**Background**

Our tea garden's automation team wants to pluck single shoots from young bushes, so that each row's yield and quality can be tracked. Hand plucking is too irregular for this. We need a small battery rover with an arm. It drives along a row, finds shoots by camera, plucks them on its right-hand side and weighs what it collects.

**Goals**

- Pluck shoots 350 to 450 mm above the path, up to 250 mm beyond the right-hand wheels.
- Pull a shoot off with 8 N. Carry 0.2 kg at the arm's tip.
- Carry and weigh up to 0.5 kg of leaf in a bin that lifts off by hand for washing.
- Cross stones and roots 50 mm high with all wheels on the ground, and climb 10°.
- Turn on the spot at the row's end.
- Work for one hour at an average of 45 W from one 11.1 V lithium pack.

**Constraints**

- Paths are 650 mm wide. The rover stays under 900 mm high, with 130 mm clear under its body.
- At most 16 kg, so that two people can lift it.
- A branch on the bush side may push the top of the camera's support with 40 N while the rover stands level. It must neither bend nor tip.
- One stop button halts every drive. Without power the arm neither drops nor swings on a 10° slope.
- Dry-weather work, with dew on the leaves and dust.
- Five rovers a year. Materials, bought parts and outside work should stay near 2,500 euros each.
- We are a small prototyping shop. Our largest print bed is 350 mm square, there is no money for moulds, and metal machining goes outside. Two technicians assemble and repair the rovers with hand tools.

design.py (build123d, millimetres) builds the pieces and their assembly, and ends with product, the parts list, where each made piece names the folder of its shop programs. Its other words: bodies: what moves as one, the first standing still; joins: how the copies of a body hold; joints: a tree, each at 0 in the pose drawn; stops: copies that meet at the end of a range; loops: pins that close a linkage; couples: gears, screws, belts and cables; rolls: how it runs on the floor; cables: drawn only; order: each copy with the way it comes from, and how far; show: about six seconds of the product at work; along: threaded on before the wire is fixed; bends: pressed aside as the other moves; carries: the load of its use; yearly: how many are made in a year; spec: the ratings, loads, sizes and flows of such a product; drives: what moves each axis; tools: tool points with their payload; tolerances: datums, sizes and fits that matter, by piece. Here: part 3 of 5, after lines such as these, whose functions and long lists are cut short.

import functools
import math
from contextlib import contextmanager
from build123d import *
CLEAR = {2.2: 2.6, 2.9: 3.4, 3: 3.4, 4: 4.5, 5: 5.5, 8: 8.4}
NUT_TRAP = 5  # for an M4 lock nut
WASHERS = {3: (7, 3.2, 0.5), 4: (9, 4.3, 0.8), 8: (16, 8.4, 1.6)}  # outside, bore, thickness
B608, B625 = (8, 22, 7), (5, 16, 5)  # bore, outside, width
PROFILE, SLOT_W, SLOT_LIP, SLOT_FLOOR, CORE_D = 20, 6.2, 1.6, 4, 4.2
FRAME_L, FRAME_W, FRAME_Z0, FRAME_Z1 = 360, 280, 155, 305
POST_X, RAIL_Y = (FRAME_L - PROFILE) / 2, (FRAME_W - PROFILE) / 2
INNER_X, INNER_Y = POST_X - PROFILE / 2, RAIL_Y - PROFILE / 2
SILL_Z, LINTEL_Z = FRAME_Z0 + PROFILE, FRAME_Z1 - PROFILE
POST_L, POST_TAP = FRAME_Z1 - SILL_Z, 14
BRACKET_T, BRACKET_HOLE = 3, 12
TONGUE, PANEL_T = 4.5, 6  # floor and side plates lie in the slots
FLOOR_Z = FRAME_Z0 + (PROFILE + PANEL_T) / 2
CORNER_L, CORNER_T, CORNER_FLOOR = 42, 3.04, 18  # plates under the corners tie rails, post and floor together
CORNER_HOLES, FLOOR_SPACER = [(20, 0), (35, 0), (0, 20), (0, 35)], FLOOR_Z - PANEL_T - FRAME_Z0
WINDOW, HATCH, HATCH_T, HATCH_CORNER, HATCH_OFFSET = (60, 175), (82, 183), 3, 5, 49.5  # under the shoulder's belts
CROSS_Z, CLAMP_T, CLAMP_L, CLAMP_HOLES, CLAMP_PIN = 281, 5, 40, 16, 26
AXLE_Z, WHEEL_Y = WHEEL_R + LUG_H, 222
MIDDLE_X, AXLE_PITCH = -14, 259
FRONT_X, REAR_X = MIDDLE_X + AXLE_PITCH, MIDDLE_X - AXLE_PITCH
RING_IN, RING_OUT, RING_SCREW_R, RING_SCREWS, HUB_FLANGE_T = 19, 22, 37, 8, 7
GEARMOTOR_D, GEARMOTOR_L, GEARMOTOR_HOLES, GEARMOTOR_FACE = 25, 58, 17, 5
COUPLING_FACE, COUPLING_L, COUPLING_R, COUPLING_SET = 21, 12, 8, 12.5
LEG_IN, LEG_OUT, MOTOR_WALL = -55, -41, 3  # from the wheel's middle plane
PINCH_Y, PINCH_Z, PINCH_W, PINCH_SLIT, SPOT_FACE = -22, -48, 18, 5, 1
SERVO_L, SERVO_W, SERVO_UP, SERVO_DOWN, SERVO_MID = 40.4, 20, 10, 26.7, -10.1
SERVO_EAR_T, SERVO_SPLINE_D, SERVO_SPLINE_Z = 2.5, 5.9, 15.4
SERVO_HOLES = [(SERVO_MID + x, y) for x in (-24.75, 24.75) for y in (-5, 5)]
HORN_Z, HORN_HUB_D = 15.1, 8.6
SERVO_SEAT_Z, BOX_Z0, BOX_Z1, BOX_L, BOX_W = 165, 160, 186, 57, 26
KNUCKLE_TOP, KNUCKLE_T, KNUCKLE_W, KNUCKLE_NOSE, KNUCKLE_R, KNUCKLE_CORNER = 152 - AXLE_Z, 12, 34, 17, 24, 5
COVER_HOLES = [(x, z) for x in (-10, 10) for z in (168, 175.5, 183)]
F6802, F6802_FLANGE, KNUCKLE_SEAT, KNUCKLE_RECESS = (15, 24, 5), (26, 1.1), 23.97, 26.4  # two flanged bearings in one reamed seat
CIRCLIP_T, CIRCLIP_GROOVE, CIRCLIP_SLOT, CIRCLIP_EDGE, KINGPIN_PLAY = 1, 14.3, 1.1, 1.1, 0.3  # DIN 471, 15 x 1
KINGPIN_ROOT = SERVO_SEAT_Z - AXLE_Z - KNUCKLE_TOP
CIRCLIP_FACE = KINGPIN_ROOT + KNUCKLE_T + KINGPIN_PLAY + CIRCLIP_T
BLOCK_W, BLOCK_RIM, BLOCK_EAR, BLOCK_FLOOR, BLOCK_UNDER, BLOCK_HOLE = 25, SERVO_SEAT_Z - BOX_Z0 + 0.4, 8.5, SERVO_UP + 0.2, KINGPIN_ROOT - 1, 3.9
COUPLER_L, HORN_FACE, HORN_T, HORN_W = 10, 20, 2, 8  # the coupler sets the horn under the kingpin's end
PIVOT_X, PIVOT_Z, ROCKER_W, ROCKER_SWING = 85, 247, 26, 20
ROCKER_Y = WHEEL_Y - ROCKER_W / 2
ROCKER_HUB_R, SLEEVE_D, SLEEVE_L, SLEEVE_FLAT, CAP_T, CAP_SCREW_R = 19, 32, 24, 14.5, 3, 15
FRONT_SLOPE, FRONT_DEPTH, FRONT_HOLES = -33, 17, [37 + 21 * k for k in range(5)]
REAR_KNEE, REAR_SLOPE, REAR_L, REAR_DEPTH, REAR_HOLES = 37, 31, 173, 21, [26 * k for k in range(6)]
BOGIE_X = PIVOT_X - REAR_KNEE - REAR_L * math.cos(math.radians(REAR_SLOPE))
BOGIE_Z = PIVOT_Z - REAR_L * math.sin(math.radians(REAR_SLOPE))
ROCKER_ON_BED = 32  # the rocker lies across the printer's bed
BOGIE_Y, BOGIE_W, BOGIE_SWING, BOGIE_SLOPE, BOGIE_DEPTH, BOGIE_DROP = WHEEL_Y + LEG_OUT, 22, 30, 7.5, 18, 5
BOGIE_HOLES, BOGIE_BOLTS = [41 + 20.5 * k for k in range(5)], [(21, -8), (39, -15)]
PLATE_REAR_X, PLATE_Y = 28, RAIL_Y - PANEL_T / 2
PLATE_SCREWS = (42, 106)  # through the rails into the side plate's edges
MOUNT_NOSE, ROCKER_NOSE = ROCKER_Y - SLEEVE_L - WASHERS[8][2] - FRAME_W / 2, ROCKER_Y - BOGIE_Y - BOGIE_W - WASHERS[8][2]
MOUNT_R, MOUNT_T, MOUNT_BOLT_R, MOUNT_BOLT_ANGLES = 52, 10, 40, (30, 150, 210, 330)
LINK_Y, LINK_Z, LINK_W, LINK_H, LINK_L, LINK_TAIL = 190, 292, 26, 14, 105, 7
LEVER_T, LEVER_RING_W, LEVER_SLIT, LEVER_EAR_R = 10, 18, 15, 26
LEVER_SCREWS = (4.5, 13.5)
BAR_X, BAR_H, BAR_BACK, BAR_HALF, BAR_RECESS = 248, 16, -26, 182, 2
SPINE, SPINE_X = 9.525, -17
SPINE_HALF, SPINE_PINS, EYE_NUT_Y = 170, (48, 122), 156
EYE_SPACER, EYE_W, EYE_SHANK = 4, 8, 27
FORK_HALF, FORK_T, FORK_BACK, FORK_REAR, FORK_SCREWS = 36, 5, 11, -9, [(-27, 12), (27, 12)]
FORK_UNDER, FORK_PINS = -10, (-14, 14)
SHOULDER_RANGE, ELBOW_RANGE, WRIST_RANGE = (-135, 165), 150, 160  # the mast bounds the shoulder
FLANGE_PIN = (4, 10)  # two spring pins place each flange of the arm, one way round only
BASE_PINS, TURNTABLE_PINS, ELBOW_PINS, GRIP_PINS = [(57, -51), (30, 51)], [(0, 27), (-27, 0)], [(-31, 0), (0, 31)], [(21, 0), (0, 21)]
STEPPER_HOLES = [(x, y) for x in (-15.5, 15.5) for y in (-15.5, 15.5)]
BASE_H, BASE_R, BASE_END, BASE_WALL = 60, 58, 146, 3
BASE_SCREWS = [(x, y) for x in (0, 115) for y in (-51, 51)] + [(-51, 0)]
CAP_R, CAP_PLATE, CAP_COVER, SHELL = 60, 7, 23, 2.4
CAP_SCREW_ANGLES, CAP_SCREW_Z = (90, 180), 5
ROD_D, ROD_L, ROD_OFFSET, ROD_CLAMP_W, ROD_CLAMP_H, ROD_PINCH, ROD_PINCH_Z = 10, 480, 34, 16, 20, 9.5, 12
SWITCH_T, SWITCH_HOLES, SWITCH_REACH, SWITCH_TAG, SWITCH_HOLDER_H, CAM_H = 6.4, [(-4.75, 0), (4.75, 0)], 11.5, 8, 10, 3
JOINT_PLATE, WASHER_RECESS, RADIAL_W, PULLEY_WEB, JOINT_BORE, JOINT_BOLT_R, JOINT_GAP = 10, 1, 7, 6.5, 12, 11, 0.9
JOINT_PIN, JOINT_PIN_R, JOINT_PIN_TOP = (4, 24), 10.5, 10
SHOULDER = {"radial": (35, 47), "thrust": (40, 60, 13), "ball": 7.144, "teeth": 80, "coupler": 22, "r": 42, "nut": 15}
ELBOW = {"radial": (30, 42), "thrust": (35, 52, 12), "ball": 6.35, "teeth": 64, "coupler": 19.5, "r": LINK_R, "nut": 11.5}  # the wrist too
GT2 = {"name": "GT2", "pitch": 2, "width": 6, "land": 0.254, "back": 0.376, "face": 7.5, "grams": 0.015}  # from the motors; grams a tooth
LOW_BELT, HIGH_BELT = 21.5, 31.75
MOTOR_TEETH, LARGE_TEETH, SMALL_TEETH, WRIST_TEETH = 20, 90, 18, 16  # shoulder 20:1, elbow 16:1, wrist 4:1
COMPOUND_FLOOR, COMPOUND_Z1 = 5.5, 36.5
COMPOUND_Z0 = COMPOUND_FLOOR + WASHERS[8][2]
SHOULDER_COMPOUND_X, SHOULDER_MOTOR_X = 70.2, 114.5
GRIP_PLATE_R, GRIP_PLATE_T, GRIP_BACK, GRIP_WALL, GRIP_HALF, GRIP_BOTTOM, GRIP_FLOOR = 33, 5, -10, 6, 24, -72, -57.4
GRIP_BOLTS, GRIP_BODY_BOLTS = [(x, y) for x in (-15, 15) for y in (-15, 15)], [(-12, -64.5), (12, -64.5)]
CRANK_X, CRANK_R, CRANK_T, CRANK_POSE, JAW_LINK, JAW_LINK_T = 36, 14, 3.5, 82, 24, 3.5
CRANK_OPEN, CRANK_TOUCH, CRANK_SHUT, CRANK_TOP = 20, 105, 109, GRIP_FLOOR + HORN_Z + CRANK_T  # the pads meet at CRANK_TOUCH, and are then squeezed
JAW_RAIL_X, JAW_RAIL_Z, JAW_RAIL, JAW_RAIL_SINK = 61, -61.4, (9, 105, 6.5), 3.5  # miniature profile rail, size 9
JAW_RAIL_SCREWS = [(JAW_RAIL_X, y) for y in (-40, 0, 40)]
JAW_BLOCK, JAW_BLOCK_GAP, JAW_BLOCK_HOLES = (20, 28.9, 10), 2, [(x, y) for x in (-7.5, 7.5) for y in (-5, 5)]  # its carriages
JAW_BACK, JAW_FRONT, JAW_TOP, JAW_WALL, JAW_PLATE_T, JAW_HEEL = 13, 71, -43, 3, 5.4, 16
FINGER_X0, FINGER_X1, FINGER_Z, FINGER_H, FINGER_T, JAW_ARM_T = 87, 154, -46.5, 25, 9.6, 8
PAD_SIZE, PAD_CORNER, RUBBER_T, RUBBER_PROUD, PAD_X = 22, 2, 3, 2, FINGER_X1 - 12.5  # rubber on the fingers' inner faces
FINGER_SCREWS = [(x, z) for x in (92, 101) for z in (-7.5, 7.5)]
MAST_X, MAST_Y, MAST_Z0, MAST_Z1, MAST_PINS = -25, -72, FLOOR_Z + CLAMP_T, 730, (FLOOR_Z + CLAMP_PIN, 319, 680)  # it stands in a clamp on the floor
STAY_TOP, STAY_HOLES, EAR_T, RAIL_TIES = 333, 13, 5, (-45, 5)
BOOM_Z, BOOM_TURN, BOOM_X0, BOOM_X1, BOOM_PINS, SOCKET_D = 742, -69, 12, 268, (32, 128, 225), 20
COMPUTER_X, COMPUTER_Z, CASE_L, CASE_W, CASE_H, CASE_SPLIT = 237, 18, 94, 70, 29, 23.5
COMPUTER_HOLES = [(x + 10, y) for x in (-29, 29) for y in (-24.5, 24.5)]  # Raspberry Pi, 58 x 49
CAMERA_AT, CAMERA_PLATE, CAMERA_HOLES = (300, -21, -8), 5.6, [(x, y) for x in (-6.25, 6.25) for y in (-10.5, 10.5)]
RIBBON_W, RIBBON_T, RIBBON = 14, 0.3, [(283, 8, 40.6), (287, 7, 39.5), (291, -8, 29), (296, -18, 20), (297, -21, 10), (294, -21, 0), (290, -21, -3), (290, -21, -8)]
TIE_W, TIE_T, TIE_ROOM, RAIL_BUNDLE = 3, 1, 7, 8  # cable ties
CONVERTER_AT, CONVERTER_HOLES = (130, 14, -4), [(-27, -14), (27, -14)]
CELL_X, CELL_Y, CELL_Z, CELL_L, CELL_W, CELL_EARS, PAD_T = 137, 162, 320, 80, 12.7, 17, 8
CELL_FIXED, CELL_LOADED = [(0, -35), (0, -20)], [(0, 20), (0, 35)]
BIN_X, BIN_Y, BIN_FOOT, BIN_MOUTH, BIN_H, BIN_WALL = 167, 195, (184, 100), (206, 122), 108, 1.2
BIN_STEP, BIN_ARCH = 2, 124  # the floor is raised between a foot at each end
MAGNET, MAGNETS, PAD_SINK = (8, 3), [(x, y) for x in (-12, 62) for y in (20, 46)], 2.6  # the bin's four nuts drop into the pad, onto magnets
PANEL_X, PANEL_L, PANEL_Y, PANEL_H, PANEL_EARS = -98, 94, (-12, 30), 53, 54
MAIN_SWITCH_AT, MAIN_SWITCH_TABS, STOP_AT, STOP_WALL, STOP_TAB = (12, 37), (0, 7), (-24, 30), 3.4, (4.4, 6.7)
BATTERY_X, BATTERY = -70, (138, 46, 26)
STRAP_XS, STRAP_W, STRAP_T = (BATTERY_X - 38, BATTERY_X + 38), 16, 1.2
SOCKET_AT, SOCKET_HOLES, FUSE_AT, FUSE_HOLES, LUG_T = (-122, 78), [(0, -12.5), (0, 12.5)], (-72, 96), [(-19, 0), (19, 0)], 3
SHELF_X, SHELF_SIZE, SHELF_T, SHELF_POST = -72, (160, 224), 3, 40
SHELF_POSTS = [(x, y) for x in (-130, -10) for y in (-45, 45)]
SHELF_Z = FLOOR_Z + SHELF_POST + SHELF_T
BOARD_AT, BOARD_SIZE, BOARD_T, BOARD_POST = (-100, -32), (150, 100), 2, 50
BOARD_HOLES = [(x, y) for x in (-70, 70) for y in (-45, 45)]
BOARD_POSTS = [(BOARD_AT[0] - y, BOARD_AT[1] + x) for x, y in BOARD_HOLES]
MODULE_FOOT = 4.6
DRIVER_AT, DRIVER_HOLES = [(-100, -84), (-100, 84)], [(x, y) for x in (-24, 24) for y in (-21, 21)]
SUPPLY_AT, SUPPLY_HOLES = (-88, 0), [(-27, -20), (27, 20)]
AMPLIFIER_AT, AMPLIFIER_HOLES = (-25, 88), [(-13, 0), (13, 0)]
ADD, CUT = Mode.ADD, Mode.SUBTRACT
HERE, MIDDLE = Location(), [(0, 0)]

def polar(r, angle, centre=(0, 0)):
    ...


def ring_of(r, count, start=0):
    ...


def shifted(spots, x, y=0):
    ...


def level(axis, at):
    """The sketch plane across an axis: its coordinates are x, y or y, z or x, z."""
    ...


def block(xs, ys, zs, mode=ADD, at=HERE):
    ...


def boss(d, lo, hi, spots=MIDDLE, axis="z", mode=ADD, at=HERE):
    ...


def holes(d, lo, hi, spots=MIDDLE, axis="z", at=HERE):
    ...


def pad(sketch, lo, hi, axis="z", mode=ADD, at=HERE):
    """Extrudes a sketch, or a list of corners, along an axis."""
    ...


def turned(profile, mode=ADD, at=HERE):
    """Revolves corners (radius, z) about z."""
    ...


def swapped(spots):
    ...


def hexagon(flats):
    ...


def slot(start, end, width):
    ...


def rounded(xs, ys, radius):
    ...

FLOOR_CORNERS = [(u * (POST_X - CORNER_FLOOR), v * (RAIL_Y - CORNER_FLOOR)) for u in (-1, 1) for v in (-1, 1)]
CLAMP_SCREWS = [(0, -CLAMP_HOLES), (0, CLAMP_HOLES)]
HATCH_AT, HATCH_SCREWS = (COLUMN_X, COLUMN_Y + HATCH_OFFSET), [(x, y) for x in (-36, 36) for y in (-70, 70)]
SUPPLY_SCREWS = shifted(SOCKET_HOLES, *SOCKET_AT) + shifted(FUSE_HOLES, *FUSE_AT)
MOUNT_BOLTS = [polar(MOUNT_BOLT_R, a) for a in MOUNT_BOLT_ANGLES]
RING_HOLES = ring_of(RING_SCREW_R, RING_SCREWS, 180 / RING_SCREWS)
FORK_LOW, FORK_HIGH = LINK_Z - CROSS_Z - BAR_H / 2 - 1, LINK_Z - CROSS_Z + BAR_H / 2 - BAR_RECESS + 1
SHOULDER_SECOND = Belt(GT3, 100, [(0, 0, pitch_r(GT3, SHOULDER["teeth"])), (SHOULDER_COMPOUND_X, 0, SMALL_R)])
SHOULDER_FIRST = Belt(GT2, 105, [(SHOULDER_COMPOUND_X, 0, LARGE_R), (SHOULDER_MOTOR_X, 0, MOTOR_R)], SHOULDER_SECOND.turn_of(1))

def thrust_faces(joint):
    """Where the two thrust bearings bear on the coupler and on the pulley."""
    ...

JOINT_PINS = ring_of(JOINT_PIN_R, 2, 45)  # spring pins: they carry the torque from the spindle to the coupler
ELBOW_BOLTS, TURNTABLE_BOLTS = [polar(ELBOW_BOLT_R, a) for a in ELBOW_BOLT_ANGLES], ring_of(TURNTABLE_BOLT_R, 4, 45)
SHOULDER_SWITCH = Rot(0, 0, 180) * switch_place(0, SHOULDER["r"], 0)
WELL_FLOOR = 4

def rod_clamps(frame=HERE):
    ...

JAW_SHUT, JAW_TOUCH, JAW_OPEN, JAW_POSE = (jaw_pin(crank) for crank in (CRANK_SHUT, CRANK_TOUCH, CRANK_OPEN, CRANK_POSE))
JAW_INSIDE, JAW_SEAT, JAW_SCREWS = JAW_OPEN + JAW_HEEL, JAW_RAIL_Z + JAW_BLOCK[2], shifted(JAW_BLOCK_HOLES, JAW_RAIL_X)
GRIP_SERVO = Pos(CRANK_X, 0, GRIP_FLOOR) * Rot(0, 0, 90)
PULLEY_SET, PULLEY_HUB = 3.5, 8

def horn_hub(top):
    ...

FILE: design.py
def make_steering_horn():
    with BuildPart() as horn:
        block((-KNUCKLE_W / 2, KNUCKLE_W / 2), (-HORN_W / 2, HORN_W / 2), (HORN_FACE - HORN_T, HORN_FACE))
        boss(11, HORN_FACE - HORN_T, HORN_FACE)
        boss(HORN_HUB_D, HORN_Z, HORN_FACE)
        horn_hub(HORN_FACE)
        holes(6.5, HORN_FACE - HORN_T, HORN_FACE)
    return horn.part


def make_crank_horn():
    with BuildPart() as horn:
        pad(slot((-CRANK_R, 0), (CRANK_R, 0), 8), HORN_Z, HORN_Z + CRANK_T)
        boss(11, HORN_Z, HORN_Z + CRANK_T)
        horn_hub(HORN_Z + CRANK_T)
        holes(3, HORN_Z, HORN_Z + CRANK_T, ring_of(CRANK_R, 2))
    return horn.part


def make_jaw_rail():
    """It runs along y."""
    width, length, high = JAW_RAIL
    with BuildPart() as rail:
        block((-width / 2, width / 2), (-length / 2, length / 2), (0, high))
        for side in (-1, 1):
            block((side * (width / 2 - 0.8), side * width), (-length, length), (3.2, 5.2), CUT)
        spots = [(0, 20 * k) for k in range(-2, 3)]
        holes(3.5, 0, high, spots)
        holes(6, high - JAW_RAIL_SINK, high, spots)
    return rail.part


def make_jaw_carriage():
    (width, length, high), rail = JAW_BLOCK, JAW_RAIL[0] / 2 + 0.03
    with BuildPart() as carriage:
        block((-width / 2, width / 2), (-length / 2, length / 2), (JAW_BLOCK_GAP, high))
        block((-rail, rail), (-length, length), (0, JAW_RAIL[2] + 0.3), CUT)
        for side in (-1, 1):
            block((side * (rail - 0.8), side * rail), (-length / 2, length / 2), (3.23, 5.17))
        holes(3, high - 3, high, JAW_BLOCK_HOLES)
    return carriage.part


def make_rod_end_body():
    """The ball's bore runs along y, the shank down."""
    with BuildPart() as body:
        boss(16, -3, 3, axis="y")
        boss(9, -EYE_SHANK, -6.8)
        pad(hexagon(9), -EYE_SHANK, 4 - EYE_SHANK)
        holes(5, -EYE_SHANK, 11 - EYE_SHANK)
        Sphere(5.59, mode=CUT)
    return body.part


def make_rod_end_ball():
    with BuildPart() as ball:
        Sphere(5.555)
        Box(12, EYE_W, 12, mode=Mode.INTERSECT)
        holes(5, -EYE_W, EYE_W, axis="y")
    return ball.part


def make_home_switch():
    with BuildPart() as case:
        block((-9.9, 9.9), (-2.9, 7.3), (0, SWITCH_T))
        holes(2.35, 0, SWITCH_T, SWITCH_HOLES)
        block((-9, -8.7), (3.5, 7.3), (1.4, 5), CUT)  # holds the lever's root
        for x in (-SWITCH_TAG, 0.8, SWITCH_TAG):
            block((x - 0.25, x + 0.25), (-7, -2.9), (2, 4.4))
    return case.part


def make_home_switch_lever():
    with BuildPart() as lever:
        pad([(-9, 3.5), (-8.7, 3.5), (-8.7, 7.4), (7, 10.7), (7, 11), (-9, 7.64)], 1.4, 5)
    return lever.part


def make_main_switch():
    with BuildPart() as switch:
        block((-10.5, 10.5), (-7.5, 7.5), (0, 2))
        block((-9.45, 9.45), (-6.35, 6.35), (-12.5, 0))
        pad([(-8, 2), (8, 2), (8, 5), (0, 3), (-8, 2.6)], -5, 5, "y")
        for side in (-1, 1):
            pad([(side * 9.4, -2.1), (side * 10.15, -2.1), (side * 9.4, -8)], -2.8, 2.8, "y")
        for x in MAIN_SWITCH_TABS:
            block((x - 0.4, x + 0.4), (-2.4, 2.4), (-20, -12.5))
    return switch.part


def make_stop_button():
    with BuildPart() as button:
        turned([(0, -9.5), (8, -9.5), (8, 0), (10, 0), (10, 5), (6.5, 5), (6.5, 13), (15, 13), (15, 27), (0, 27)])
        fillet(button.edges().group_by(Axis.Z)[-1], 7)
    return button.part


def make_stop_button_nut():
    with BuildPart() as nut:
        boss(20, -STOP_WALL - 4, -STOP_WALL)
        holes(2, -STOP_WALL - 4, -STOP_WALL, ring_of(10, 12))
        holes(16, -STOP_WALL - 4, -STOP_WALL)
    return nut.part


def make_stop_button_contacts():
    with BuildPart() as contacts:
        pad(rounded((-10, 10), (-10, 10), 2), -15.5, -9.5)
        block((-8.7, 8.7), (-8.9, 8.9), (-28, -15.5))
        with Locations((0, 0, -31)), GridLocations(2 * STOP_TAB[0], 2 * STOP_TAB[1], 2, 2):
            Box(2.8, 0.5, 6)
    return contacts.part


def make_load_cell():
    half = CELL_W / 2
    with BuildPart() as cell:
        block((-half, half), (-CELL_L / 2, CELL_L / 2), (0, CELL_W))
        holes(10, -half, half, [(-4, half), (4, half)], "x")
        holes(4.3, 0, CELL_W, CELL_FIXED)
        holes(4, 0, CELL_W, CELL_LOADED)
    return cell.part


BIN_BOLTS = shifted(MAGNETS, CELL_X - BIN_X, CELL_Y - BIN_Y)


def make_bin():
    """z = 0 is the underside of its raised floor."""
    with BuildPart() as tub:
        for wall, mode in ((0, ADD), (BIN_WALL, CUT)):
            with BuildPart(mode=mode):
                for z, (length, width), corner in ((wall, BIN_FOOT, 14), (BIN_H, BIN_MOUTH, 16)):
                    with BuildSketch(Plane.XY.offset(z - BIN_STEP)):
                        RectangleRounded(length - 2 * wall, width - 2 * wall, corner - wall)
                loft(ruled=True)
                half = BIN_ARCH / 2 + wall / 2
                pad([(-half - 4, wall - BIN_STEP), (half + 4, wall - BIN_STEP), (half, wall), (-half, wall)], -BIN_MOUTH[1], BIN_MOUTH[1], "y", CUT)
        with BuildSketch(Plane.XY.offset(BIN_H - BIN_STEP - 4)):
            RectangleRounded(BIN_MOUTH[0] + 10, BIN_MOUTH[1] + 10, 20)
            RectangleRounded(BIN_MOUTH[0] - 1.6, BIN_MOUTH[1] - 1.6, 15.2, mode=CUT)
        extrude(amount=4)
        holes(CLEAR[4], 0, BIN_WALL, BIN_BOLTS)
    return tub.part


def case_outline(inset):
    return rounded((inset - CASE_L / 2, CASE_L / 2 - inset), (inset - CASE_W / 2, CASE_W / 2 - inset), 7 - inset)

def make_computer_base():
    with BuildPart() as base:
        pad(case_outline(0), 0, CASE_SPLIT)
        pad(case_outline(1.5), 2, CASE_SPLIT, mode=CUT)
        boss(6, 2, 6, COMPUTER_HOLES)
        holes(2.5, 0, 5.5, COMPUTER_HOLES)
        for x, width in ((31, 10), (16, 8), (3, 8)):
            block((x - width / 2, x + width / 2), (30, 40), (7, 11.5), CUT)
        holes(7, 30, 40, [(-12, 10.5)], "y")
        block((-CASE_L / 2, 3 - CASE_L / 2), (-26, 26), (7, CASE_SPLIT), CUT)
        block((CASE_L / 2 - 3, CASE_L / 2), (-2, 16), (CASE_SPLIT - 2, CASE_SPLIT), CUT)
        block((CASE_L / 2 - 3, CASE_L / 2), (-6, 6), (3.5, 5.5), CUT)
    return base.part


def make_computer_lid():
    with BuildPart() as lid:
        pad(case_outline(0), CASE_SPLIT, CASE_H)
        fillet(lid.edges().group_by(Axis.Z)[-1], 3.5)
        pad(case_outline(1.5), CASE_SPLIT, CASE_H - 2.5, mode=CUT)
    return lid.part


POWER_SOCKET = Location(Plane((31, 29, 9.15), (1, 0, 0), (0, 1, 0)))


def usb_c_outline():
    return rounded((-4.15, 4.15), (-1.25, 1.25), 1.2)


def make_computer_board():
    with BuildPart() as board:
        block((-42.5, 42.5), (-28, 28), (6, 7.5))
        for y in (-17.5, 0, 17.5):
            block((-45, -26), (y - 7.5, y + 7.5), (7.5, 23))
        block((6, 21), (-7.5, 7.5), (7.5, 10))
        block((26.5, 35.5), (22, 29), (7.5, 10.8))
        pad(usb_c_outline(), -6, 0, mode=CUT, at=POWER_SOCKET)
    return board.part


def make_camera():
    with BuildPart() as camera:
        block((-12, 12), (-12.5, 12.5), (-1.2, 0))
        block((-4.2, 4.2), (-4.2, 4.2), (-4.5, -1.2))
        boss(7, -7, -4.5)
        holes(2.3, -1.2, 0, CAMERA_HOLES)
        x = RIBBON[-1][0] - CAMERA_AT[0]
        block((x - 1.5, x + 1.5), (-9, 9), (0, 4))  # ribbon socket
        block((x + 0.02, x + RIBBON_T - 0.02), (-RIBBON_W / 2, RIBBON_W / 2), (0, 4), CUT)
    return camera.part


def make_camera_ribbon():
    side = [(x, z) for x, y, z in RIBBON] + [(x + RIBBON_T, z + RIBBON_T * (z > COMPUTER_Z)) for x, y, z in RIBBON[::-1]]
    front = [(y + way * RIBBON_W / 2, z + (z == RIBBON[0][2])) for way in (1, -1) for x, y, z in RIBBON[::way]]
    with BuildPart() as ribbon:
        pad(side, -CASE_W, CASE_W, "y")
        pad(front, COMPUTER_X, CAMERA_AT[0], "x", Mode.INTERSECT)
    return ribbon.part


def make_cable_tie(width, depth, corner, room=TIE_ROOM):
    """Closed round a section about the z axis, and round the cables on its -y side."""
    with BuildPart() as tie:
        for grown, mode in ((TIE_T, ADD), (0, CUT)):
            pad(rounded((-width / 2 - grown, width / 2 + grown), (-depth / 2 - room - grown, depth / 2 + grown), corner + grown), -TIE_W / 2, TIE_W / 2, mode=mode)
        block((width / 2 + TIE_T / 2, width / 2 + 4.5), (-room / 2 - 2.5, 2.5 - room / 2), (-2.4, 2.4))
    return tie.part


def make_module(size, spots, parts):
    """A bought circuit module on its spacers; parts are blocks (x, y, length, width, height)."""
    with BuildPart() as module:
        block((-size[0] / 2, size[0] / 2), (-size[1] / 2, size[1] / 2), (MODULE_FOOT - 1.6, MODULE_FOOT))
        boss(6, 0, MODULE_FOOT - 1.6, spots)
        holes(3.2, 0, MODULE_FOOT, spots)
        for x, y, length, width, height in parts:
            block((x - length / 2, x + length / 2), (y - width / 2, y + width / 2), (MODULE_FOOT, MODULE_FOOT + height))
    return module.part


def make_module_parts(parts):
    with BuildPart() as fitted:
        for x, y, length, width, height in parts:
            block((x - length / 2, x + length / 2), (y - width / 2, y + width / 2), (MODULE_FOOT, MODULE_FOOT + height))
    return fitted.part


def make_wheel_driver():
    return make_module((56, 50), DRIVER_HOLES, [(-10, 2, 14, 14, 10), (10, 2, 14, 14, 10), (0, 21, 15, 5, 9)])


def make_wheel_driver_terminals():
    return make_module_parts([(x, -20, 11, 9, 12) for x in (-13, 0, 13)])


def make_servo_supply():
    return make_module((62, 48), SUPPLY_HOLES, [(4, -17, 36, 8, 22), (-4, 17, 36, 8, 22), (0, 0, 20, 16, 18), (-25, 0, 8, 11, 11), (25, 0, 8, 11, 11)])


def make_load_cell_amplifier():
    return make_module((34, 21), AMPLIFIER_HOLES, [(0, 0, 10, 6, 2)])


def make_converter():
    return make_module((62, 38), CONVERTER_HOLES, [(-24, 10, 10, 5, 11), (-24, 2, 10, 5, 11)])


def make_converter_heat_sink():
    with BuildPart() as sink:
        block((-16, 30), (-8, 2), (MODULE_FOOT, MODULE_FOOT + 3))
        for x in range(-16, 30, 9):
            block((x, x + 1.5), (-8, 2), (MODULE_FOOT, MODULE_FOOT + 17))
        with Locations(Pos(4, 11, MODULE_FOOT + 8.5) * Rot(90, 0, 0)):
            Torus(5.5, 3)
    return sink.part


def make_usb_plug():
    with BuildPart() as plug:
        pad(rounded((-7.5, 7.5), (-4, 4), 2), -22, 0)
        boss(6, 0, 12)
        block((-6, 6), (-2.25, 2.25), (-34, -22))
    return plug.part


def make_power_plug():
    """USB-C; z = 0 is the face of the computer's socket."""
    with BuildPart() as plug:
        pad(usb_c_outline(), -6, 6)
        pad(rounded((-5.5, 5.5), (-3.2, 3.2), 3), 6, 24)
        turned([(0, 24), (3.1, 24), (2.6, 32), (0, 32)])
    return plug.part


def make_battery():
    with BuildPart() as battery:
        pad(rounded((-BATTERY[1] / 2, BATTERY[1] / 2), (0, BATTERY[2]), 2), -BATTERY[0] / 2, BATTERY[0] / 2, "x")
    return battery.part


def make_battery_strap():
    half = BATTERY[1] / 2
    with BuildPart() as strap:
        block((-STRAP_W / 2, STRAP_W / 2), (-half - STRAP_T, half + STRAP_T), (-PANEL_T - STRAP_T, BATTERY[2] + STRAP_T))
        block((-STRAP_W, STRAP_W), (-half, half), (-PANEL_T, BATTERY[2]), CUT)
    return strap.part


def make_battery_connector():
    """The socket, with the battery's plug in it from -x."""
    with BuildPart() as connector:
        pad(slot(*SOCKET_HOLES, 9), 0, LUG_T)
        block((-16, 8), (-8, 8), (0, 8.2))
        holes(3.2, 0, LUG_T, SOCKET_HOLES)
    return connector.part


def make_fuse_holder():
    """Its cap faces +y."""
    with BuildPart() as holder:
        pad(slot(*FUSE_HOLES, 9), 0, LUG_T)
        pad(rounded((-14, 14), (-10, 4), 2), 0, 14)
        pad(rounded((-12, 12), (0, 16), 2), 2, 14)
        holes(3.2, 0, LUG_T, FUSE_HOLES)
    return holder.part


# Places, bodies and joints, in the order of assembly

PLACES, BODIES, JOINS, JOINTS, STEPS = {}, {"chassis": []}, [], [], [[]]
COUPLES, LOOPS, STOPS, DRIVES, BENDS, TYRES = [], [], [], [], [], []
UP, DOWN, AHEAD, BACK = (0, 0, 1), (0, 0, -1), (1, 0, 0), (-1, 0, 0)
FLIP = Rot(180, 0, 0)
SIDES = {"right": -1, "left": 1}


def rounded_off(vector):
    return [round(v, 4) + 0 for v in vector]


def way(place, direction=UP):
    return rounded_off((place * Pos(*direction)).position - place.position)


def spot(place, *xyz):
    return rounded_off((place * Pos(*xyz)).position)


def on(frame, facing, at, spots=MIDDLE):
    """Places on a face of a frame, their z along facing ("+z", "-x" and so on)."""
    turn = FLIP if (facing[0] == "-") != (facing[1] == "y") else HERE
    return [frame * level(facing[1], at).location * Pos(*p) * turn for p in spots]


def outward(side, x, y, z):
    """z points away from the middle plane, y up."""
    return Location(Plane((x, side * y, z), (-side, 0, 0), (0, side, 0)))


def across(side, y, spots, facing=1):
    return [outward(side * facing, x, y * facing, z) for x, z in spots]


def handed(side, x, y, z):
    """For the right piece of a pair and its mirror image."""
    return Pos(x, side * y, z) * Plane.XZ.location


def put(piece, body, place):
    PLACES.setdefault(piece, []).append(place)
    copy = f"{piece}-{len(PLACES[piece])}"
    BODIES.setdefault(body, []).append(copy)
    return copy


def step(copies, comes_from, travel):
    STEPS[-1].append({"put": copies, "from": list(comes_from), "travel": travel} if STEPS[-1] else {"put": copies})
    return copies


def fit(piece, body, place, comes_from=None, travel=60):
    return step([put(piece, body, place)], comes_from or way(place), travel)[0]


def fasten(piece, body, places, travel=None):
    """Screws, nuts and washers that come along their own axis."""
    length = float(piece.rpartition("x")[2]) if "x" in piece.split()[-1] else 20
    return step([put(piece, body, place) for place in places], way(places[0]), travel or length + 5)


def inserts(size, host, body, places):
    JOINS.extend([copy, host, "press"] for copy in fasten(f"Insert M{size}", body, places, 10))


def flange_pins(host, body, places):
    """Driven half way in; the places lie on the flange's face."""
    pins = fasten("Flange pin", body, [place * Pos(0, 0, FLANGE_PIN[1] / 2) for place in places], 10)
    JOINS.extend([pin, host, "press"] for pin in pins)


def wind(piece, body, place, how="wound"):
    copy = put(piece, body, place)
    STEPS[-1].append({"put": [copy], "in_place": how})
    return copy


def ties(piece, host, body, places):
    JOINS.extend([wind(piece, body, place, "tied"), host, "tie"] for place in places)


@contextmanager
def aside(name, comes_from, travel):
    STEPS.append([])
    yield
    steps = STEPS.pop()
    STEPS[-1].append({"group": name, "steps": steps})
    STEPS[-1].append({"put": ["@" + name], "from": list(comes_from), "travel": travel})


def joint(name, carrier, moves, at, axis, span=None, kind="hinge", **words):
    JOINTS.append({"name": name, "type": kind, "on": carrier, "moves": moves, "at": spot(at, 0, 0, 0), "axis": list(axis), **({"range": list(span)} if span else {}), **words})


def bearing(name, place, host, outer_body, inner_body, travel=30):
    """Pressed into its host from the side that the place's z points to."""
    # A printed seat scatters by more than its interference: shoulder, spacer and bolt hold the bearing, the fit only centres it
    rings = step([put(f"{name} outer ring", outer_body, place), put(f"{name} inner ring", inner_body, place)], way(place), travel)
    JOINS.append([rings[0], host, "press"])
    return rings


def bearings_608(frame, lo, hi, spacer, host, outer_body, inner_body):
    bearing("Bearing 608", frame * Pos(0, 0, lo + B608[2]) * FLIP, host, outer_body, inner_body)
    fit(spacer, inner_body, frame * Pos(0, 0, lo + B608[2]))
    bearing("Bearing 608", frame * Pos(0, 0, hi - B608[2]), host, outer_body, inner_body)


def washer_and_nut(size, body, places):
    fasten(f"Washer M{size}", body, places)
    fasten(f"Lock nut M{size}", body, [place * Pos(0, 0, WASHERS[size][2]) for place in places])


def cross_bolt(frame, axis, at):
    fasten("Button screw M3x25", "chassis", on(frame, "-" + axis, -SOCKET_D / 2, [at]))
    fasten("Lock nut M3", "chassis", on(frame, "+" + axis, SOCKET_D / 2, [at]), 12)


def slot_nuts(places, comes_from, travel):
    step([put("Slot nut", "chassis", place) for place in places], comes_from, travel)


ENDS = (1, -1)
LOW_CORNERS = {(e, s): Location(Plane((e * POST_X, s * RAIL_Y, FRAME_Z0), (-e, 0, 0) if e != s else (0, -s, 0), DOWN)) for e in ENDS for s in ENDS}
HIGH_CORNERS = {(e, s): Location(Plane((e * INNER_X, s * RAIL_Y, LINTEL_Z), (-e, 0, 0), DOWN)) for e in ENDS for s in ENDS}
FIRST_LEG, SECOND_LEG = Pos(BRACKET_HOLE, 0, 0), Pos(0, 0, BRACKET_HOLE) * Rot(0, 90, 0)
RAIL_TOP_NUTS = {-1: [MAST_X - STAY_HOLES, MAST_X + STAY_HOLES], 1: [PANEL_X - PANEL_EARS, PANEL_X + PANEL_EARS, CELL_X - CELL_EARS, CELL_X + CELL_EARS]}


def corner_bracket(corner, open_side):
    fit("Corner bracket", "chassis", corner, open_side, 30)
    for leg in (FIRST_LEG, SECOND_LEG):
        fasten("Button screw M4x8", "chassis", [corner * leg * Pos(0, 0, BRACKET_T)], 9)


def post(end, side):
    fit("Post", "chassis", Pos(end * POST_X, side * RAIL_Y, SILL_Z + POST_L / 2) * Rot(0, -90, 0), (end, 0, 0), 40)
    slot_nuts([HIGH_CORNERS[end, side] * SECOND_LEG], UP, 50)
    corner_bracket(HIGH_CORNERS[end, side], (0, side, 0))


def plate_screws(side, rail_z, facing):
    """Their heads lie on the floor of the rail's far slot."""
    fasten("Tapping screw 2.9x25", "chassis", on(HERE, facing, rail_z + (SLOT_FLOOR if facing == "+z" else -SLOT_FLOOR), [(x, side * RAIL_Y) for x in PLATE_SCREWS]))


def build_frame():
    z, top = FRAME_Z0 + PROFILE / 2, FRAME_Z1 - PROFILE / 2
    under = lambda x, y, turn: Pos(x, y, FRAME_Z0) * Rot(0, 0, turn) * FLIP
    inward = [x for x, y in CORNER_HOLES if x]
    fit("Long rail", "chassis", Pos(0, -RAIL_Y, z))
    step([put("Cross rail", "chassis", Pos(e * POST_X, 0, z) * Rot(0, 0, 90)) for e in ENDS], UP, 40)
    slot_nuts([under(e * POST_X, s * (RAIL_Y - d), 90) for e in ENDS for s in ENDS for d in inward], (0, 1, 0), 250)
    with aside("floor", (0, 1, 0), 260):
        floor = fit("Floor", "chassis", Pos(0, 0, FLOOR_Z - PANEL_T))
        inserts(3, floor, "chassis", on(HERE, "+z", FLOOR_Z, SUPPLY_SCREWS))
        inserts(4, floor, "chassis", on(HERE, "+z", FLOOR_Z, FLOOR_CORNERS))
        inserts(3, floor, "chassis", on(HATCH_PLACE, "-z", HATCH_T, HATCH_SCREWS))
    fit("Long rail", "chassis", Pos(0, RAIL_Y, z), (0, 1, 0), 30)
    for (e, s), corner in LOW_CORNERS.items():
        slot_nuts([under(e * (POST_X - d), s * RAIL_Y, 0) for d in inward], (e, 0, 0), 60)
        fit("Floor spacer", "chassis", corner * Pos(CORNER_FLOOR, CORNER_FLOOR, -FLOOR_SPACER), DOWN, 20)
        fit("Corner plate", "chassis", corner, DOWN, 20)
        fasten("Button screw M4x8", "chassis", on(corner, "+z", CORNER_T, CORNER_HOLES))
        fasten("Button screw M4x16", "chassis", on(corner, "+z", CORNER_T, [(CORNER_FLOOR, CORNER_FLOOR)]))
    for name, s in SIDES.items():
        with aside(f"{name} side", UP, 30):
            TOP_RAILS[s] = fit("Top rail", "chassis", Pos(0, s * RAIL_Y, top))
            slot_nuts([HIGH_CORNERS[1, s] * FIRST_LEG] + [Pos(x, s * RAIL_Y, FRAME_Z1) for x in RAIL_TOP_NUTS[s]], BACK, 340)
            post(1, s)
            fit(f"Side plate {name}", "chassis", handed(s, PIVOT_X, PLATE_Y, PIVOT_Z), BACK, 360)
            slot_nuts([HIGH_CORNERS[-1, s] * FIRST_LEG], BACK, 30)
            post(-1, s)
            plate_screws(s, top, "+z")
        fasten("Button screw M5x35", "chassis", [LOW_CORNERS[e, s] * Pos(0, 0, CORNER_T) for e in ENDS])
        plate_screws(s, z, "-z")
        MOUNTS[s] = fit("Rocker mount", "chassis", outward(s, PIVOT_X, FRAME_W / 2, PIVOT_Z))
        JOINS.append([fit("Mount sleeve", "chassis", outward(s, PIVOT_X, PLATE_Y, PIVOT_Z)), MOUNTS[s], "press"])
        bolts = shifted(MOUNT_BOLTS, PIVOT_X, PIVOT_Z)
        fasten("Button screw M4x30", "chassis", across(s, FRAME_W / 2 + MOUNT_T, bolts))
        fasten("Lock nut M4", "chassis", across(s, PLATE_Y, bolts, -1))
    return floor


def build_electronics(floor):
    battery = fit("Battery", "chassis", Pos(BATTERY_X, 0, FLOOR_Z), UP, 150)
    for x in STRAP_XS:
        strap = wind("Battery strap", "chassis", Pos(x, 0, FLOOR_Z))
        JOINS.extend([[strap, battery, "tie"], [strap, floor, "tie"]])
    fit("Battery connector", "chassis", Pos(*SOCKET_AT, FLOOR_Z), UP, 150)
    fit("Fuse holder", "chassis", Pos(*FUSE_AT, FLOOR_Z), UP, 150)
    fasten("Button screw M3x8", "chassis", on(HERE, "+z", FLOOR_Z + LUG_T, SUPPLY_SCREWS))
    fit("Tube clamp", "chassis", MAST_FOOT, UP, 150)
    fasten("Button screw M4x20", "chassis", on(MAST_FOOT, "-z", -PANEL_T, CLAMP_SCREWS))
    fasten("Lock nut M4", "chassis", on(MAST_FOOT, "+z", CLAMP_T, CLAMP_SCREWS))
    fasten("Shelf standoff", "chassis", on(HERE, "+z", FLOOR_Z, SHELF_POSTS), 150)
    fasten("Button screw M4x12", "chassis", on(HERE, "-z", FLOOR_Z - PANEL_T, SHELF_POSTS))
    with aside("shelf", UP, 120):
        fit("Shelf", "chassis", Pos(0, 0, SHELF_Z - SHELF_T))
        modules = [(Pos(*at, SHELF_Z) * Rot(0, 0, turn), ["Wheel driver", "Wheel driver terminals"], DRIVER_HOLES) for at, turn in zip(DRIVER_AT, (0, 180))]
        modules += [(Pos(*SUPPLY_AT, SHELF_Z), ["Servo supply"], SUPPLY_HOLES), (Pos(*AMPLIFIER_AT, SHELF_Z), ["Load cell amplifier"], AMPLIFIER_HOLES)]
        for place, parts, spots in modules:
            step([put(part, "chassis", place) for part in parts], UP, 30)
            fasten("Button screw M3x12", "chassis", on(place, "+z", MODULE_FOOT, spots))
            fasten("Lock nut M3", "chassis", on(place, "-z", -SHELF_T, spots))
        fasten("Board standoff", "chassis", on(HERE, "+z", SHELF_Z, BOARD_POSTS))
        fasten("Button screw M3x8", "chassis", on(HERE, "-z", SHELF_Z - SHELF_T, BOARD_POSTS))
    fasten("Button screw M4x8", "chassis", on(HERE, "+z", SHELF_Z, SHELF_POSTS))
    fit("Controller board", "chassis", BOARD, UP, 60)
    fasten("Button screw M3x8", "chassis", on(BOARD, "+z", BOARD_T, BOARD_HOLES))


def build_differential():
    fork, bar = Pos(POST_X, 0, CROSS_Z), Pos(BAR_X, 0, LINK_Z)
    for e in ENDS:
        clamps = [outward(-s, e * POST_X, -INNER_Y, CROSS_Z) for s in ENDS]
        screws = [place for clamp in clamps for place in on(clamp, "+z", 0, CLAMP_SCREWS)]
        slot_nuts([place * Rot(0, 0, 90) for place in screws], UP, 50)
        with aside(f"{'front' if e > 0 else 'rear'} cross tube", (e, 0, 0), 40):
            tube = fit("Cross tube", "chassis", Pos(e * POST_X, 0, CROSS_Z) * Rot(0, 0, 90))
            if e > 0:
                JOINS.append([fit("Differential bracket", "chassis", fork, (0, 1, 0), 160), tube, "clamp"])
                fasten("Lock nut M4", "chassis", on(fork, "-x", FORK_REAR + NUT_TRAP, FORK_SCREWS))
                fasten("Button screw M4x20", "chassis", on(fork, "+x", FORK_BACK - SPOT_FACE, FORK_SCREWS))
                fasten("Tapping screw 2.9x16", "chassis", on(fork, "-z", FORK_UNDER, [(0, y) for y in FORK_PINS]))
            for clamp in clamps:
                fit("Tube clamp", "chassis", clamp, way(clamp, DOWN), 45)
                cross_bolt(clamp, "x", (0, CLAMP_PIN))
        for pair in (screws[:2], screws[2:]):
            fasten("Button screw M4x10", "chassis", [place * Pos(0, 0, CLAMP_T) for place in pair])
    with aside("differential bar", AHEAD, 60):
        centre = fit("Differential centre", "differential", bar)
        bearing("Bearing 625", bar * Pos(0, 0, B625[2] - BAR_H / 2) * FLIP, centre, "differential", "chassis")
        fit("Spacer sleeve", "chassis", bar * Pos(0, 0, B625[2] - BAR_H / 2))
        bearing("Bearing 625", bar * Pos(0, 0, BAR_H / 2 - BAR_RECESS - B625[2]), centre, "differential", "chassis")
        fit("Differential spine", "differential", bar * Pos(SPINE_X, 0) * Rot(0, 0, 90), (0, 1, 0), 240)
        for name, s in SIDES.items():
            half = bar * (HERE if s > 0 else FLIP)
            with aside(f"{name} bar end", (0, s, 0), 65):
                fit("Differential end", "differential", half)
                fit("Lock nut M5", "differential", on(half, "-y", EYE_NUT_Y)[0], BACK, 35)
            fasten("Tapping screw 2.9x16", "differential", on(bar, "-z", -BAR_H / 2, [(SPINE_X, s * y) for y in SPINE_PINS]))
    fasten("Button screw M5x35", "chassis", on(fork, "+z", FORK_HIGH + FORK_T, [(BAR_X - POST_X, 0)]))
    fasten("Lock nut M5", "chassis", on(fork, "-z", FORK_LOW - FORK_T, [(BAR_X - POST_X, 0)]))
    joint("differential", "chassis", "differential", bar, UP)


def build_wheel(name, axle, carrier):
    body, face = f"{name} wheel", axle * Pos(0, 0, GEARMOTOR_FACE)
    motor = step([put("Gearmotor case", carrier, face), put("Gearmotor shaft", body, face)], way(axle, DOWN), 80)
    fasten("Drive screw, nylon patch", carrier, on(face, "+z", MOTOR_WALL, ring_of(GEARMOTOR_HOLES / 2, 2)), 13)
    with aside(f"{name} hub", way(axle), 30):
        fit("Wheel hub", body, axle)
        fit("Flange coupling", body, axle, way(axle, DOWN), 20)
        fasten("Tapping screw 2.9x13", body, on(axle, "-z", COUPLING_FACE - 2, ring_of(COUPLING_R, 4, 45)))
    fasten("Set screw, nylon patch", body, on(axle, "+x", 6.5, [(0, COUPLING_SET)]), 42)
    drum = fit("Wheel drum", body, axle, travel=85)
    fasten("Tapping screw 2.9x9.5", body, on(axle, "+z", RING_OUT, RING_HOLES))
    joint(body, carrier, body, axle, (0, 1, 0))
    DRIVES.append({"joint": body, "by": motor, "rated": 0.45, "peak": 1.8, "speed": 210})
    TYRES.append([body, drum])


def pinch_screw(axle, carrier, hand=1):
    fasten("Tapping screw 2.9x16", carrier, on(axle, "+x" if hand > 0 else "-x", hand * (PINCH_W / 2 - SPOT_FACE), [(PINCH_Y, PINCH_Z)]))


def build_corner(name, side, x, servo_turn, leg):
    """The knuckle turns on a kingpin straight above the wheel's middle. The servo only steers it: its horn floats between the knuckle's dogs."""
    body, axle = f"{name} knuckle", outward(side, x, WHEEL_Y, AXLE_Z)
    servo = Pos(x, side * WHEEL_Y, SERVO_SEAT_Z) * Rot(0, 0, servo_turn) * FLIP
    motor = step([put("Steering servo case", leg, servo), put("Steering servo output", body, servo), put("Steering servo screws", leg, servo)], DOWN, 35)[:2]
    fit("Spline coupler", body, servo, travel=20)
    kingpin = fit("Kingpin block", leg, servo, travel=30)
    fasten("Tapping screw 3.5x19", leg, on(servo, "+z", BLOCK_EAR, SERVO_HOLES))
    with aside(body, DOWN, 20):
        knuckle = fit("Knuckle", body, axle)
        bearing("Kingpin bearing", servo * Pos(0, 0, KINGPIN_ROOT + F6802[2]) * FLIP, knuckle, body, leg, 15)
        fit("Kingpin spacer", leg, servo * Pos(0, 0, KINGPIN_ROOT + F6802[2]), travel=15)
        bearing("Kingpin bearing", servo * Pos(0, 0, KINGPIN_ROOT + KNUCKLE_T - F6802[2]), knuckle, body, leg, 15)
    JOINS.append([fit("Kingpin circlip", leg, servo * Pos(0, 0, CIRCLIP_FACE - CIRCLIP_T), travel=15), kingpin, "snap"])
    horn = servo * Pos(0, 0, COUPLER_L) * Rot(0, 0, servo_turn)
    fit("Steering horn", body, horn, travel=15)
    fasten("Horn screw, nylon patch", body, on(horn, "+z", HORN_FACE - HORN_T), 21)
    build_wheel(name, axle, body)
    pinch_screw(axle, body)
    ties("Knuckle tie", knuckle, body, [axle * Pos(0, up, (LEG_IN + LEG_OUT) / 2) * Rot(90, 0, 0) for up in (25, 53)])
    joint(f"{name} steering", leg, body, servo, UP, (-60, 60))
    DRIVES.append({"joint": f"{name} steering", "by": motor, "rated": 0.8, "peak": 2.45, "speed": 300})


def build_leg(name, s):
    rocker, bogie, link = (f"{name} {part}" for part in ("rocker", "bogie", "link"))
    hub, knee, out = outward(s, PIVOT_X, ROCKER_Y, PIVOT_Z), outward(s, BOGIE_X, BOGIE_Y, BOGIE_Z), (0, s, 0)
    fit("Washer M8", "chassis", outward(s, PIVOT_X, FRAME_W / 2 + MOUNT_NOSE, PIVOT_Z), travel=20)
    with aside(f"{name} leg", out, 80):
        arm = fit(f"Rocker {name}", rocker, handed(s, PIVOT_X, ROCKER_Y, PIVOT_Z) * Rot(0, 0, -ROCKER_ON_BED))
        bearings_608(hub, -SLEEVE_L, ROCKER_W, "Rocker spacer", arm, rocker, "chassis")
        JOINS.append([fit("Knee sleeve", rocker, outward(s, BOGIE_X, ROCKER_Y - ROCKER_NOSE, BOGIE_Z), (0, -s, 0), 35), arm, "press"])
        fit("Rocker cap", rocker, hub * Pos(0, 0, ROCKER_W))
        fasten("Tapping screw 2.2x9.5", rocker, on(hub, "+z", ROCKER_W + CAP_T, ring_of(CAP_SCREW_R, 6, 30)))
        clamp = outward(s, PIVOT_X, LINK_Y - LEVER_T / 2, PIVOT_Z)
        lever = fit("Rocker lever", rocker, clamp, (0, -s, 0), 30)
        fasten("Tapping screw 2.9x19", rocker, on(clamp * Rot(0, 0, LEVER_SLIT), "+y", 7, [(LEVER_EAR_R, z) for z in LEVER_SCREWS]))
        JOINS.append([lever, arm, "clamp"])
        joint(rocker, "chassis", rocker, hub, (0, 1, 0), (-ROCKER_SWING, ROCKER_SWING), holds_by="load", lifted=True)
        joint(bogie, rocker, bogie, knee, (0, 1, 0), (-BOGIE_SWING, BOGIE_SWING), holds_by="load", lifted=True)
        build_corner(f"{name} front", s, FRONT_X, 0, rocker)
        middle = handed(s, PIVOT_X, WHEEL_Y, PIVOT_Z)
        ties("Front arm tie", arm, rocker, [middle * Rot(0, 0, FRONT_SLOPE) * Pos(r, 0) * Rot(0, 90, 0) * Rot(0, 0, 90 * s) for r in (47, 110)])
        ties("Rear arm tie", arm, rocker, [middle * Pos(-REAR_KNEE, 0) * Rot(0, 0, REAR_SLOPE) * Pos(-r, 0) * Rot(0, 90, 0) for r in (91, 143)])
        fit("Washer M8", rocker, knee * Pos(0, 0, BOGIE_W), (0, -s, 0), 20)
        with aside(bogie, (0, -s, 0), 110):
            beam = fit(f"Bogie {name}", bogie, handed(s, BOGIE_X, BOGIE_Y, BOGIE_Z))
            bearings_608(knee, 0, BOGIE_W, "Bogie spacer", beam, bogie, rocker)
            bolts = shifted(BOGIE_BOLTS, BOGIE_X, BOGIE_Z)
            inserts(4, beam, bogie, across(s, BOGIE_Y, bolts, -1))
            fit(f"Middle leg {name}", bogie, handed(s, MIDDLE_X, WHEEL_Y, AXLE_Z), (0, -s, 0), 70)
            fasten("Button screw M4x20", bogie, across(s, WHEEL_Y + LEG_IN, bolts, -1))
            build_wheel(f"{name} middle", outward(s, MIDDLE_X, WHEEL_Y, AXLE_Z), bogie)
            pinch_screw(outward(s, MIDDLE_X, WHEEL_Y, AXLE_Z), bogie, -s)
            build_corner(f"{name} rear", s, REAR_X, 90 * s, bogie)
            end = WHEEL_Y + SERVO_MID + BOX_L / 2
            fit("Servo cover", bogie, outward(s, REAR_X, end, SERVO_SEAT_Z))
            fasten("Tapping screw 2.2x9.5", bogie, across(s, end + CAP_T, shifted(COVER_HOLES, REAR_X)))
        fasten("Button screw M8x65", rocker, across(s, ROCKER_Y + ROCKER_W, [(BOGIE_X, BOGIE_Z)]))
        fasten("Lock nut M8", rocker, [knee * FLIP])
    fasten("Hexagon bolt M8x120", "chassis", [hub * Pos(0, 0, ROCKER_W)])
    washer_and_nut(8, "chassis", across(s, PLATE_Y, [(PIVOT_X, PIVOT_Z)], -1))
    STOPS.extend({"joint": rocker, "at": e * ROCKER_SWING, "between": [lever, MOUNTS[s]]} for e in ENDS)
    STOPS.extend({"joint": bogie, "at": e * BOGIE_SWING, "between": [beam, arm]} for e in ENDS)
    pin, eye = Pos(PIVOT_X, s * LINK_Y, LINK_Z), Pos(BAR_X, s * LINK_Y, LINK_Z) * Rot(0, 90, 0)
    with aside(link, UP, 30):
        bar = fit("Differential link", link, pin)
        inserts(5, bar, link, on(pin, "+x", LINK_L))
        fit("Link stud", link, eye * Pos(0, 0, 10 - EYE_SHANK))
        fasten("Nut M5", link, on(pin, "+x", LINK_L), 45)
        fit("Nut M5", link, eye * Pos(0, 0, -EYE_SHANK) * FLIP, AHEAD, 20)
        step([put("Rod end body", link, eye), put("Rod end ball", "differential", eye)], AHEAD, 20)
    fasten("Button screw M4x35", link, across(s, LINK_Y + LINK_W / 2, [(PIVOT_X, LINK_Z)]))
    fasten("Lock nut M4", link, across(s, LINK_Y - LINK_W / 2, [(PIVOT_X, LINK_Z)], -1), 12)
    fit("Spacer sleeve", "differential", outward(s, BAR_X, BAR_HALF, LINK_Z), UP, 20)
    fasten("Button screw M5x45", "differential", across(s, LINK_Y + EYE_W / 2, [(BAR_X, LINK_Z)]))
    joint(link, rocker, link, pin, (0, 1, 0), kind="hinge")
    LOOPS.append({"between": [link, "differential"], "type": "ball", "at": spot(eye, 0, 0, 0), "axis": [0, 1, 0]})


def stepper(name, place, carrier, turn):
    """Gives its fixed and its moving part."""
    kind, case = "Braked stepper" if name == "shoulder" else "Stepper", place * Rot(0, 0, SOCKET_SIDES[name])
    parts = [put(f"{kind} caps", carrier, case), put(f"{kind} shaft", f"{name} rotor", place * Rot(0, 0, turn)), put(f"{kind} stator", carrier, case)]
    if name == "shoulder":
        parts.append(put(f"{kind} brake", carrier, case))
    MOTORS[name] = case
    return step(parts, way(place, DOWN), 40)[:2]


def belt_motor(name, place, carrier, turn, kind, teeth, belt_at, wall, screw, slides=True):
    """A stepper with its pulley; belt_at is the belt's middle, from the motor's face. Where the belt runs close to the face, the hub points away."""
    middle = PULLEY_HUB + (kind["width"] + 1) / 2
    pulley = place * Pos(0, 0, belt_at) * Rot(0, 0, turn) * (FLIP if belt_at < middle + 3 else HERE) * Pos(0, 0, -middle)
    with aside(f"{name} motor", way(place, DOWN), 40):
        motor = stepper(name, place, carrier, turn)
        wheel = fit(f"Motor pulley {teeth}T", f"{name} rotor", pulley, way(place), 25)
        fasten("Set screw, nylon patch", f"{name} rotor", on(pulley, "+x", 7, [(0, PULLEY_SET)]), 10)
    if slides:
        fasten("Washer M3", carrier, on(place, "+z", wall, STEPPER_HOLES))
    fasten(screw, carrier, on(place, "+z", wall + slides * WASHERS[3][2], STEPPER_HOLES))
    joint(f"{name} rotor", carrier, f"{name} rotor", place, UP)
    return motor, wheel


def build_arm_joint(name, size, frame, host, carrier, body, coupler_inserts, coupler_pins):
    """frame lies on the joint's axis, on the coupler's side of the plate, turned as the moving link is. It is built coupler side up, so that each loose ring lies on the one before."""
    kind = "Shoulder" if size is SHOULDER else "Joint"

    def thrust(place, comes_from):
        return step([put(f"{kind} thrust housing washer", carrier, place), put(f"{kind} thrust balls", body, place * Pos(0, 0, size["thrust"][2] / 2)),
                     put(f"{kind} thrust shaft washer", body, place * Pos(0, 0, size["thrust"][2]) * FLIP)], comes_from, 30)[2]

    radial = bearing(f"{kind} bearing", frame * Pos(0, 0, JOINT_PLATE - WASHER_RECESS - RADIAL_W), host, carrier, body)
    with aside(f"{name} spindle", way(frame), 60):
        pulley = fit(f"{kind} pulley", body, frame)
        first = thrust(frame * Pos(0, 0, JOINT_PLATE - WASHER_RECESS), way(frame, DOWN))
    second = thrust(frame * Pos(0, 0, WASHER_RECESS) * FLIP, way(frame, DOWN))
    with aside(f"{name} coupler", way(frame, DOWN), 30):
        coupler = fit(f"{name.capitalize()} coupler", body, frame)
        inserts(4, coupler, body, on(frame, "-z", -size["coupler"], coupler_inserts))
        flange_pins(coupler, body, on(frame, "-z", -size["coupler"], coupler_pins))
        fasten("Lock nut M4", body, [frame * Rot(0, 0, 90 * k) * Pos(JOINT_BOLT_R, 0, -size["nut"]) * Rot(0, 0, 30) * FLIP for k in range(4)])
    fasten("Cap screw M4x50" if size is SHOULDER else "Cap screw M4x45", body, on(frame, "+z", thrust_faces(size)[1] + PULLEY_WEB, ring_of(JOINT_BOLT_R, 4)))
    pins = fasten("Spring pin", body, on(frame, "+z", JOINT_PIN_TOP, JOINT_PINS), 45)
    JOINS.extend([[radial[1], pulley, "press"], [first, pulley, "press"], [second, coupler, "press"]])
    JOINS.extend([pin, piece, "press"] for pin in pins for piece in (pulley, coupler))
    return pulley, coupler

def build_compound(name, frame, carrier):
    body = f"{name} compound"
    fasten("Washer M8", carrier, on(frame, "+z", COMPOUND_FLOOR))
    with aside(body, way(frame), 40):
        pulley = fit("Compound pulley", body, frame)
        bearings_608(frame, COMPOUND_Z0, COMPOUND_Z1, "Pulley spacer", pulley, body, carrier)
    fasten("Hexagon bolt M8x50", carrier, on(frame, "+z", COMPOUND_Z1))
    washer_and_nut(8, carrier, on(frame, "-z", 0))
    joint(body, carrier, body, frame, UP)
    return pulley


def home_switch(place, carrier, facing, screw="Tapping screw 2.2x13"):
    parts = step([put("Home switch", carrier, place), put("Home switch lever", carrier, place)], way(place, UP if facing == "+z" else DOWN), 15)
    fasten(screw, carrier, on(place, facing, SWITCH_T if facing == "+z" else 0, SWITCH_HOLES))
    return parts[1]


def belt_couple(follows, drive, wheels, belt):
    COUPLES.append({"follows": follows, "drive": drive, "between": wheels, "belt": belt})


def build_arm_base():
    with aside("arm base", UP, 150):
        base = fit("Arm base", "chassis", BASE)
        inserts(4, base, "chassis", on(BASE, "+z", BASE_H, BASE_SCREWS))
        flange_pins(base, "chassis", on(BASE, "+z", BASE_H, BASE_PINS))
        lever = home_switch(BASE * SHOULDER_SWITCH, "chassis", "-z")
        pulley, coupler = build_arm_joint("shoulder", SHOULDER, BASE, base, "chassis", "column", TURNTABLE_BOLTS, swapped(TURNTABLE_PINS))
        motor, wheel = belt_motor("shoulder", BASE * Pos(SHOULDER_MOTOR_X, 0, JOINT_PLATE), "chassis", SHOULDER_FIRST.turn_of(1), GT2, MOTOR_TEETH, HIGH_BELT - JOINT_PLATE, WELL_FLOOR, "Button screw M3x8")
        compound = build_compound("shoulder", BASE * Pos(SHOULDER_COMPOUND_X, 0) * Rot(0, 0, SHOULDER_SECOND.turn_of(1)), "chassis")
        belt_couple("shoulder compound", "shoulder", [compound, pulley], wind("Shoulder second belt", "chassis", BASE * Pos(0, 0, LOW_BELT)))
        belt_couple("shoulder rotor", "shoulder compound", [wheel, compound], wind("Shoulder first belt", "chassis", BASE * Pos(0, 0, HIGH_BELT)))
    fasten("Button screw M4x12", "chassis", on(BASE, "+z", BASE_H + PANEL_T, BASE_SCREWS))
    fit("Floor hatch", "chassis", HATCH_PLACE, DOWN, 30)
    fasten("Button screw M3x8", "chassis", on(HATCH_PLACE, "-z", 0, HATCH_SCREWS))
    joint("shoulder", "chassis", "column", BASE, UP, SHOULDER_RANGE)
    DRIVES.append({"joint": "shoulder", "by": motor, "rated": 3.8, "peak": 6.2, "speed": 30, "brake": True})
    BENDS.append([lever, coupler])


def clamp_nuts(frame):
    for clamp in rod_clamps(frame):
        fasten("Lock nut M4", "column", on(clamp, "-y", NUT_TRAP - ROD_CLAMP_W / 2, [(-ROD_PINCH, ROD_PINCH_Z)]), 8)


def clamp_screws(frame):
    for clamp in rod_clamps(frame):
        fasten("Button screw M4x16", "column", on(clamp, "+y", ROD_CLAMP_W / 2 - SPOT_FACE, [(-ROD_PINCH, ROD_PINCH_Z)]), 17)


def cover_screws(frame, angles):
    for angle in angles:
        fasten("Tapping screw 2.9x9.5", "column", on(frame * Rot(0, 0, angle), "+x", CAP_R, [(0, CAP_SCREW_Z)]))


def build_gripper():
    fit("Gripper bracket", "hand", HAND, DOWN, 30)
    fasten("Button screw M4x10", "hand", on(HAND, "-z", -ELBOW["coupler"] - GRIP_PLATE_T, GRIP_BOLTS))
    servo = HAND * GRIP_SERVO
    crank = servo * Rot(0, 0, CRANK_POSE)
    with aside("gripper", DOWN, 60):
        body = fit("Gripper body", "hand", HAND)
        inserts(4, body, "hand", on(HAND, "-x", GRIP_BACK + GRIP_WALL, GRIP_BODY_BOLTS))
        motor = step([put("Gripper servo case", "hand", servo), put("Gripper servo output", "crank", servo)], UP, 50)
        fasten("Tapping screw 3.5x13", "hand", on(servo, "+z", SERVO_EAR_T, SERVO_HOLES))
        inserts(3, body, "hand", on(HAND, "+z", JAW_RAIL_Z, JAW_RAIL_SCREWS))
        rail = HAND * Pos(JAW_RAIL_X, 0, JAW_RAIL_Z)
        step([put("Jaw rail", "hand", rail)] + [put("Jaw carriage", f"{name} jaw", rail * Pos(0, s * JAW_POSE)) for name, s in SIDES.items()], UP, 30)
        fasten("Cap screw M3x8", "hand", on(HAND, "+z", JAW_RAIL_Z + JAW_RAIL[2] - JAW_RAIL_SINK, JAW_RAIL_SCREWS))
        for name, s in SIDES.items():
            jaw, place = f"{name} jaw", HAND * Pos(0, s * JAW_POSE)
            finger = HAND * Pos(0, s * (JAW_POSE - JAW_TOUCH), FINGER_Z) * (HERE if s > 0 else FLIP)
            with aside(jaw, UP, 40):
                slider = fit(f"Jaw slider {name}", jaw, place)
                inserts(3, slider, jaw, on(place, "+z", CRANK_TOP, [(CRANK_X, 0)]))
                tip = fit("Finger", jaw, finger, way(HAND, AHEAD), 30)
                JOINS.append([fit("Finger pad", jaw, on(finger, "-y", RUBBER_T, [(PAD_X, 0)])[0], travel=10), tip, "glue"])
                fasten("Tapping screw 2.2x13", jaw, on(finger, "+y", FINGER_T + JAW_ARM_T, FINGER_SCREWS))
            fasten("Drive screw, nylon patch", jaw, on(place, "+z", JAW_SEAT + JAW_PLATE_T, JAW_SCREWS), 20)
            joint(jaw, "hand", jaw, rail * Pos(0, s * JAW_POSE, JAW_RAIL[2]), way(HAND, (0, s, 0)), (JAW_SHUT - JAW_POSE, JAW_OPEN - JAW_POSE), "slide")
        fit("Crank horn", "crank", crank, travel=20)
        fasten("Drive screw, nylon patch", "crank", on(crank, "+z", HORN_Z + CRANK_T), 13)
        for name, s in SIDES.items():
            x, y = polar(s * CRANK_R, 90 + CRANK_POSE, (CRANK_X, 0))
            pins = [HAND * Pos(x, y, CRANK_TOP), HAND * Pos(CRANK_X, s * JAW_POSE, CRANK_TOP)]
            link = f"{name} jaw link"
            fit("Jaw link", link, pins[0] * Pos(0, 0, 0.25) * Rot(0, 0, math.degrees(math.atan2(s * JAW_POSE - y, CRANK_X - x))), travel=20)
            for pin, carrier in zip(pins, ("crank", f"{name} jaw")):
                fasten("Shoulder screw, nylon patch", carrier, [pin * Pos(0, 0, 4)])
            joint(link, "crank", link, pins[0], UP)
            LOOPS.append({"between": [link, f"{name} jaw"], "at": spot(pins[1], 0, 0, 0), "axis": UP})
    fasten("Button screw M4x12", "hand", on(HAND, "-x", GRIP_BACK, GRIP_BODY_BOLTS))
    joint("gripper", "hand", "crank", servo, UP, (CRANK_OPEN - CRANK_POSE, CRANK_SHUT - CRANK_POSE))
    DRIVES.append({"joint": "gripper", "by": motor, "rated": 0.35, "peak": 1, "speed": 200})
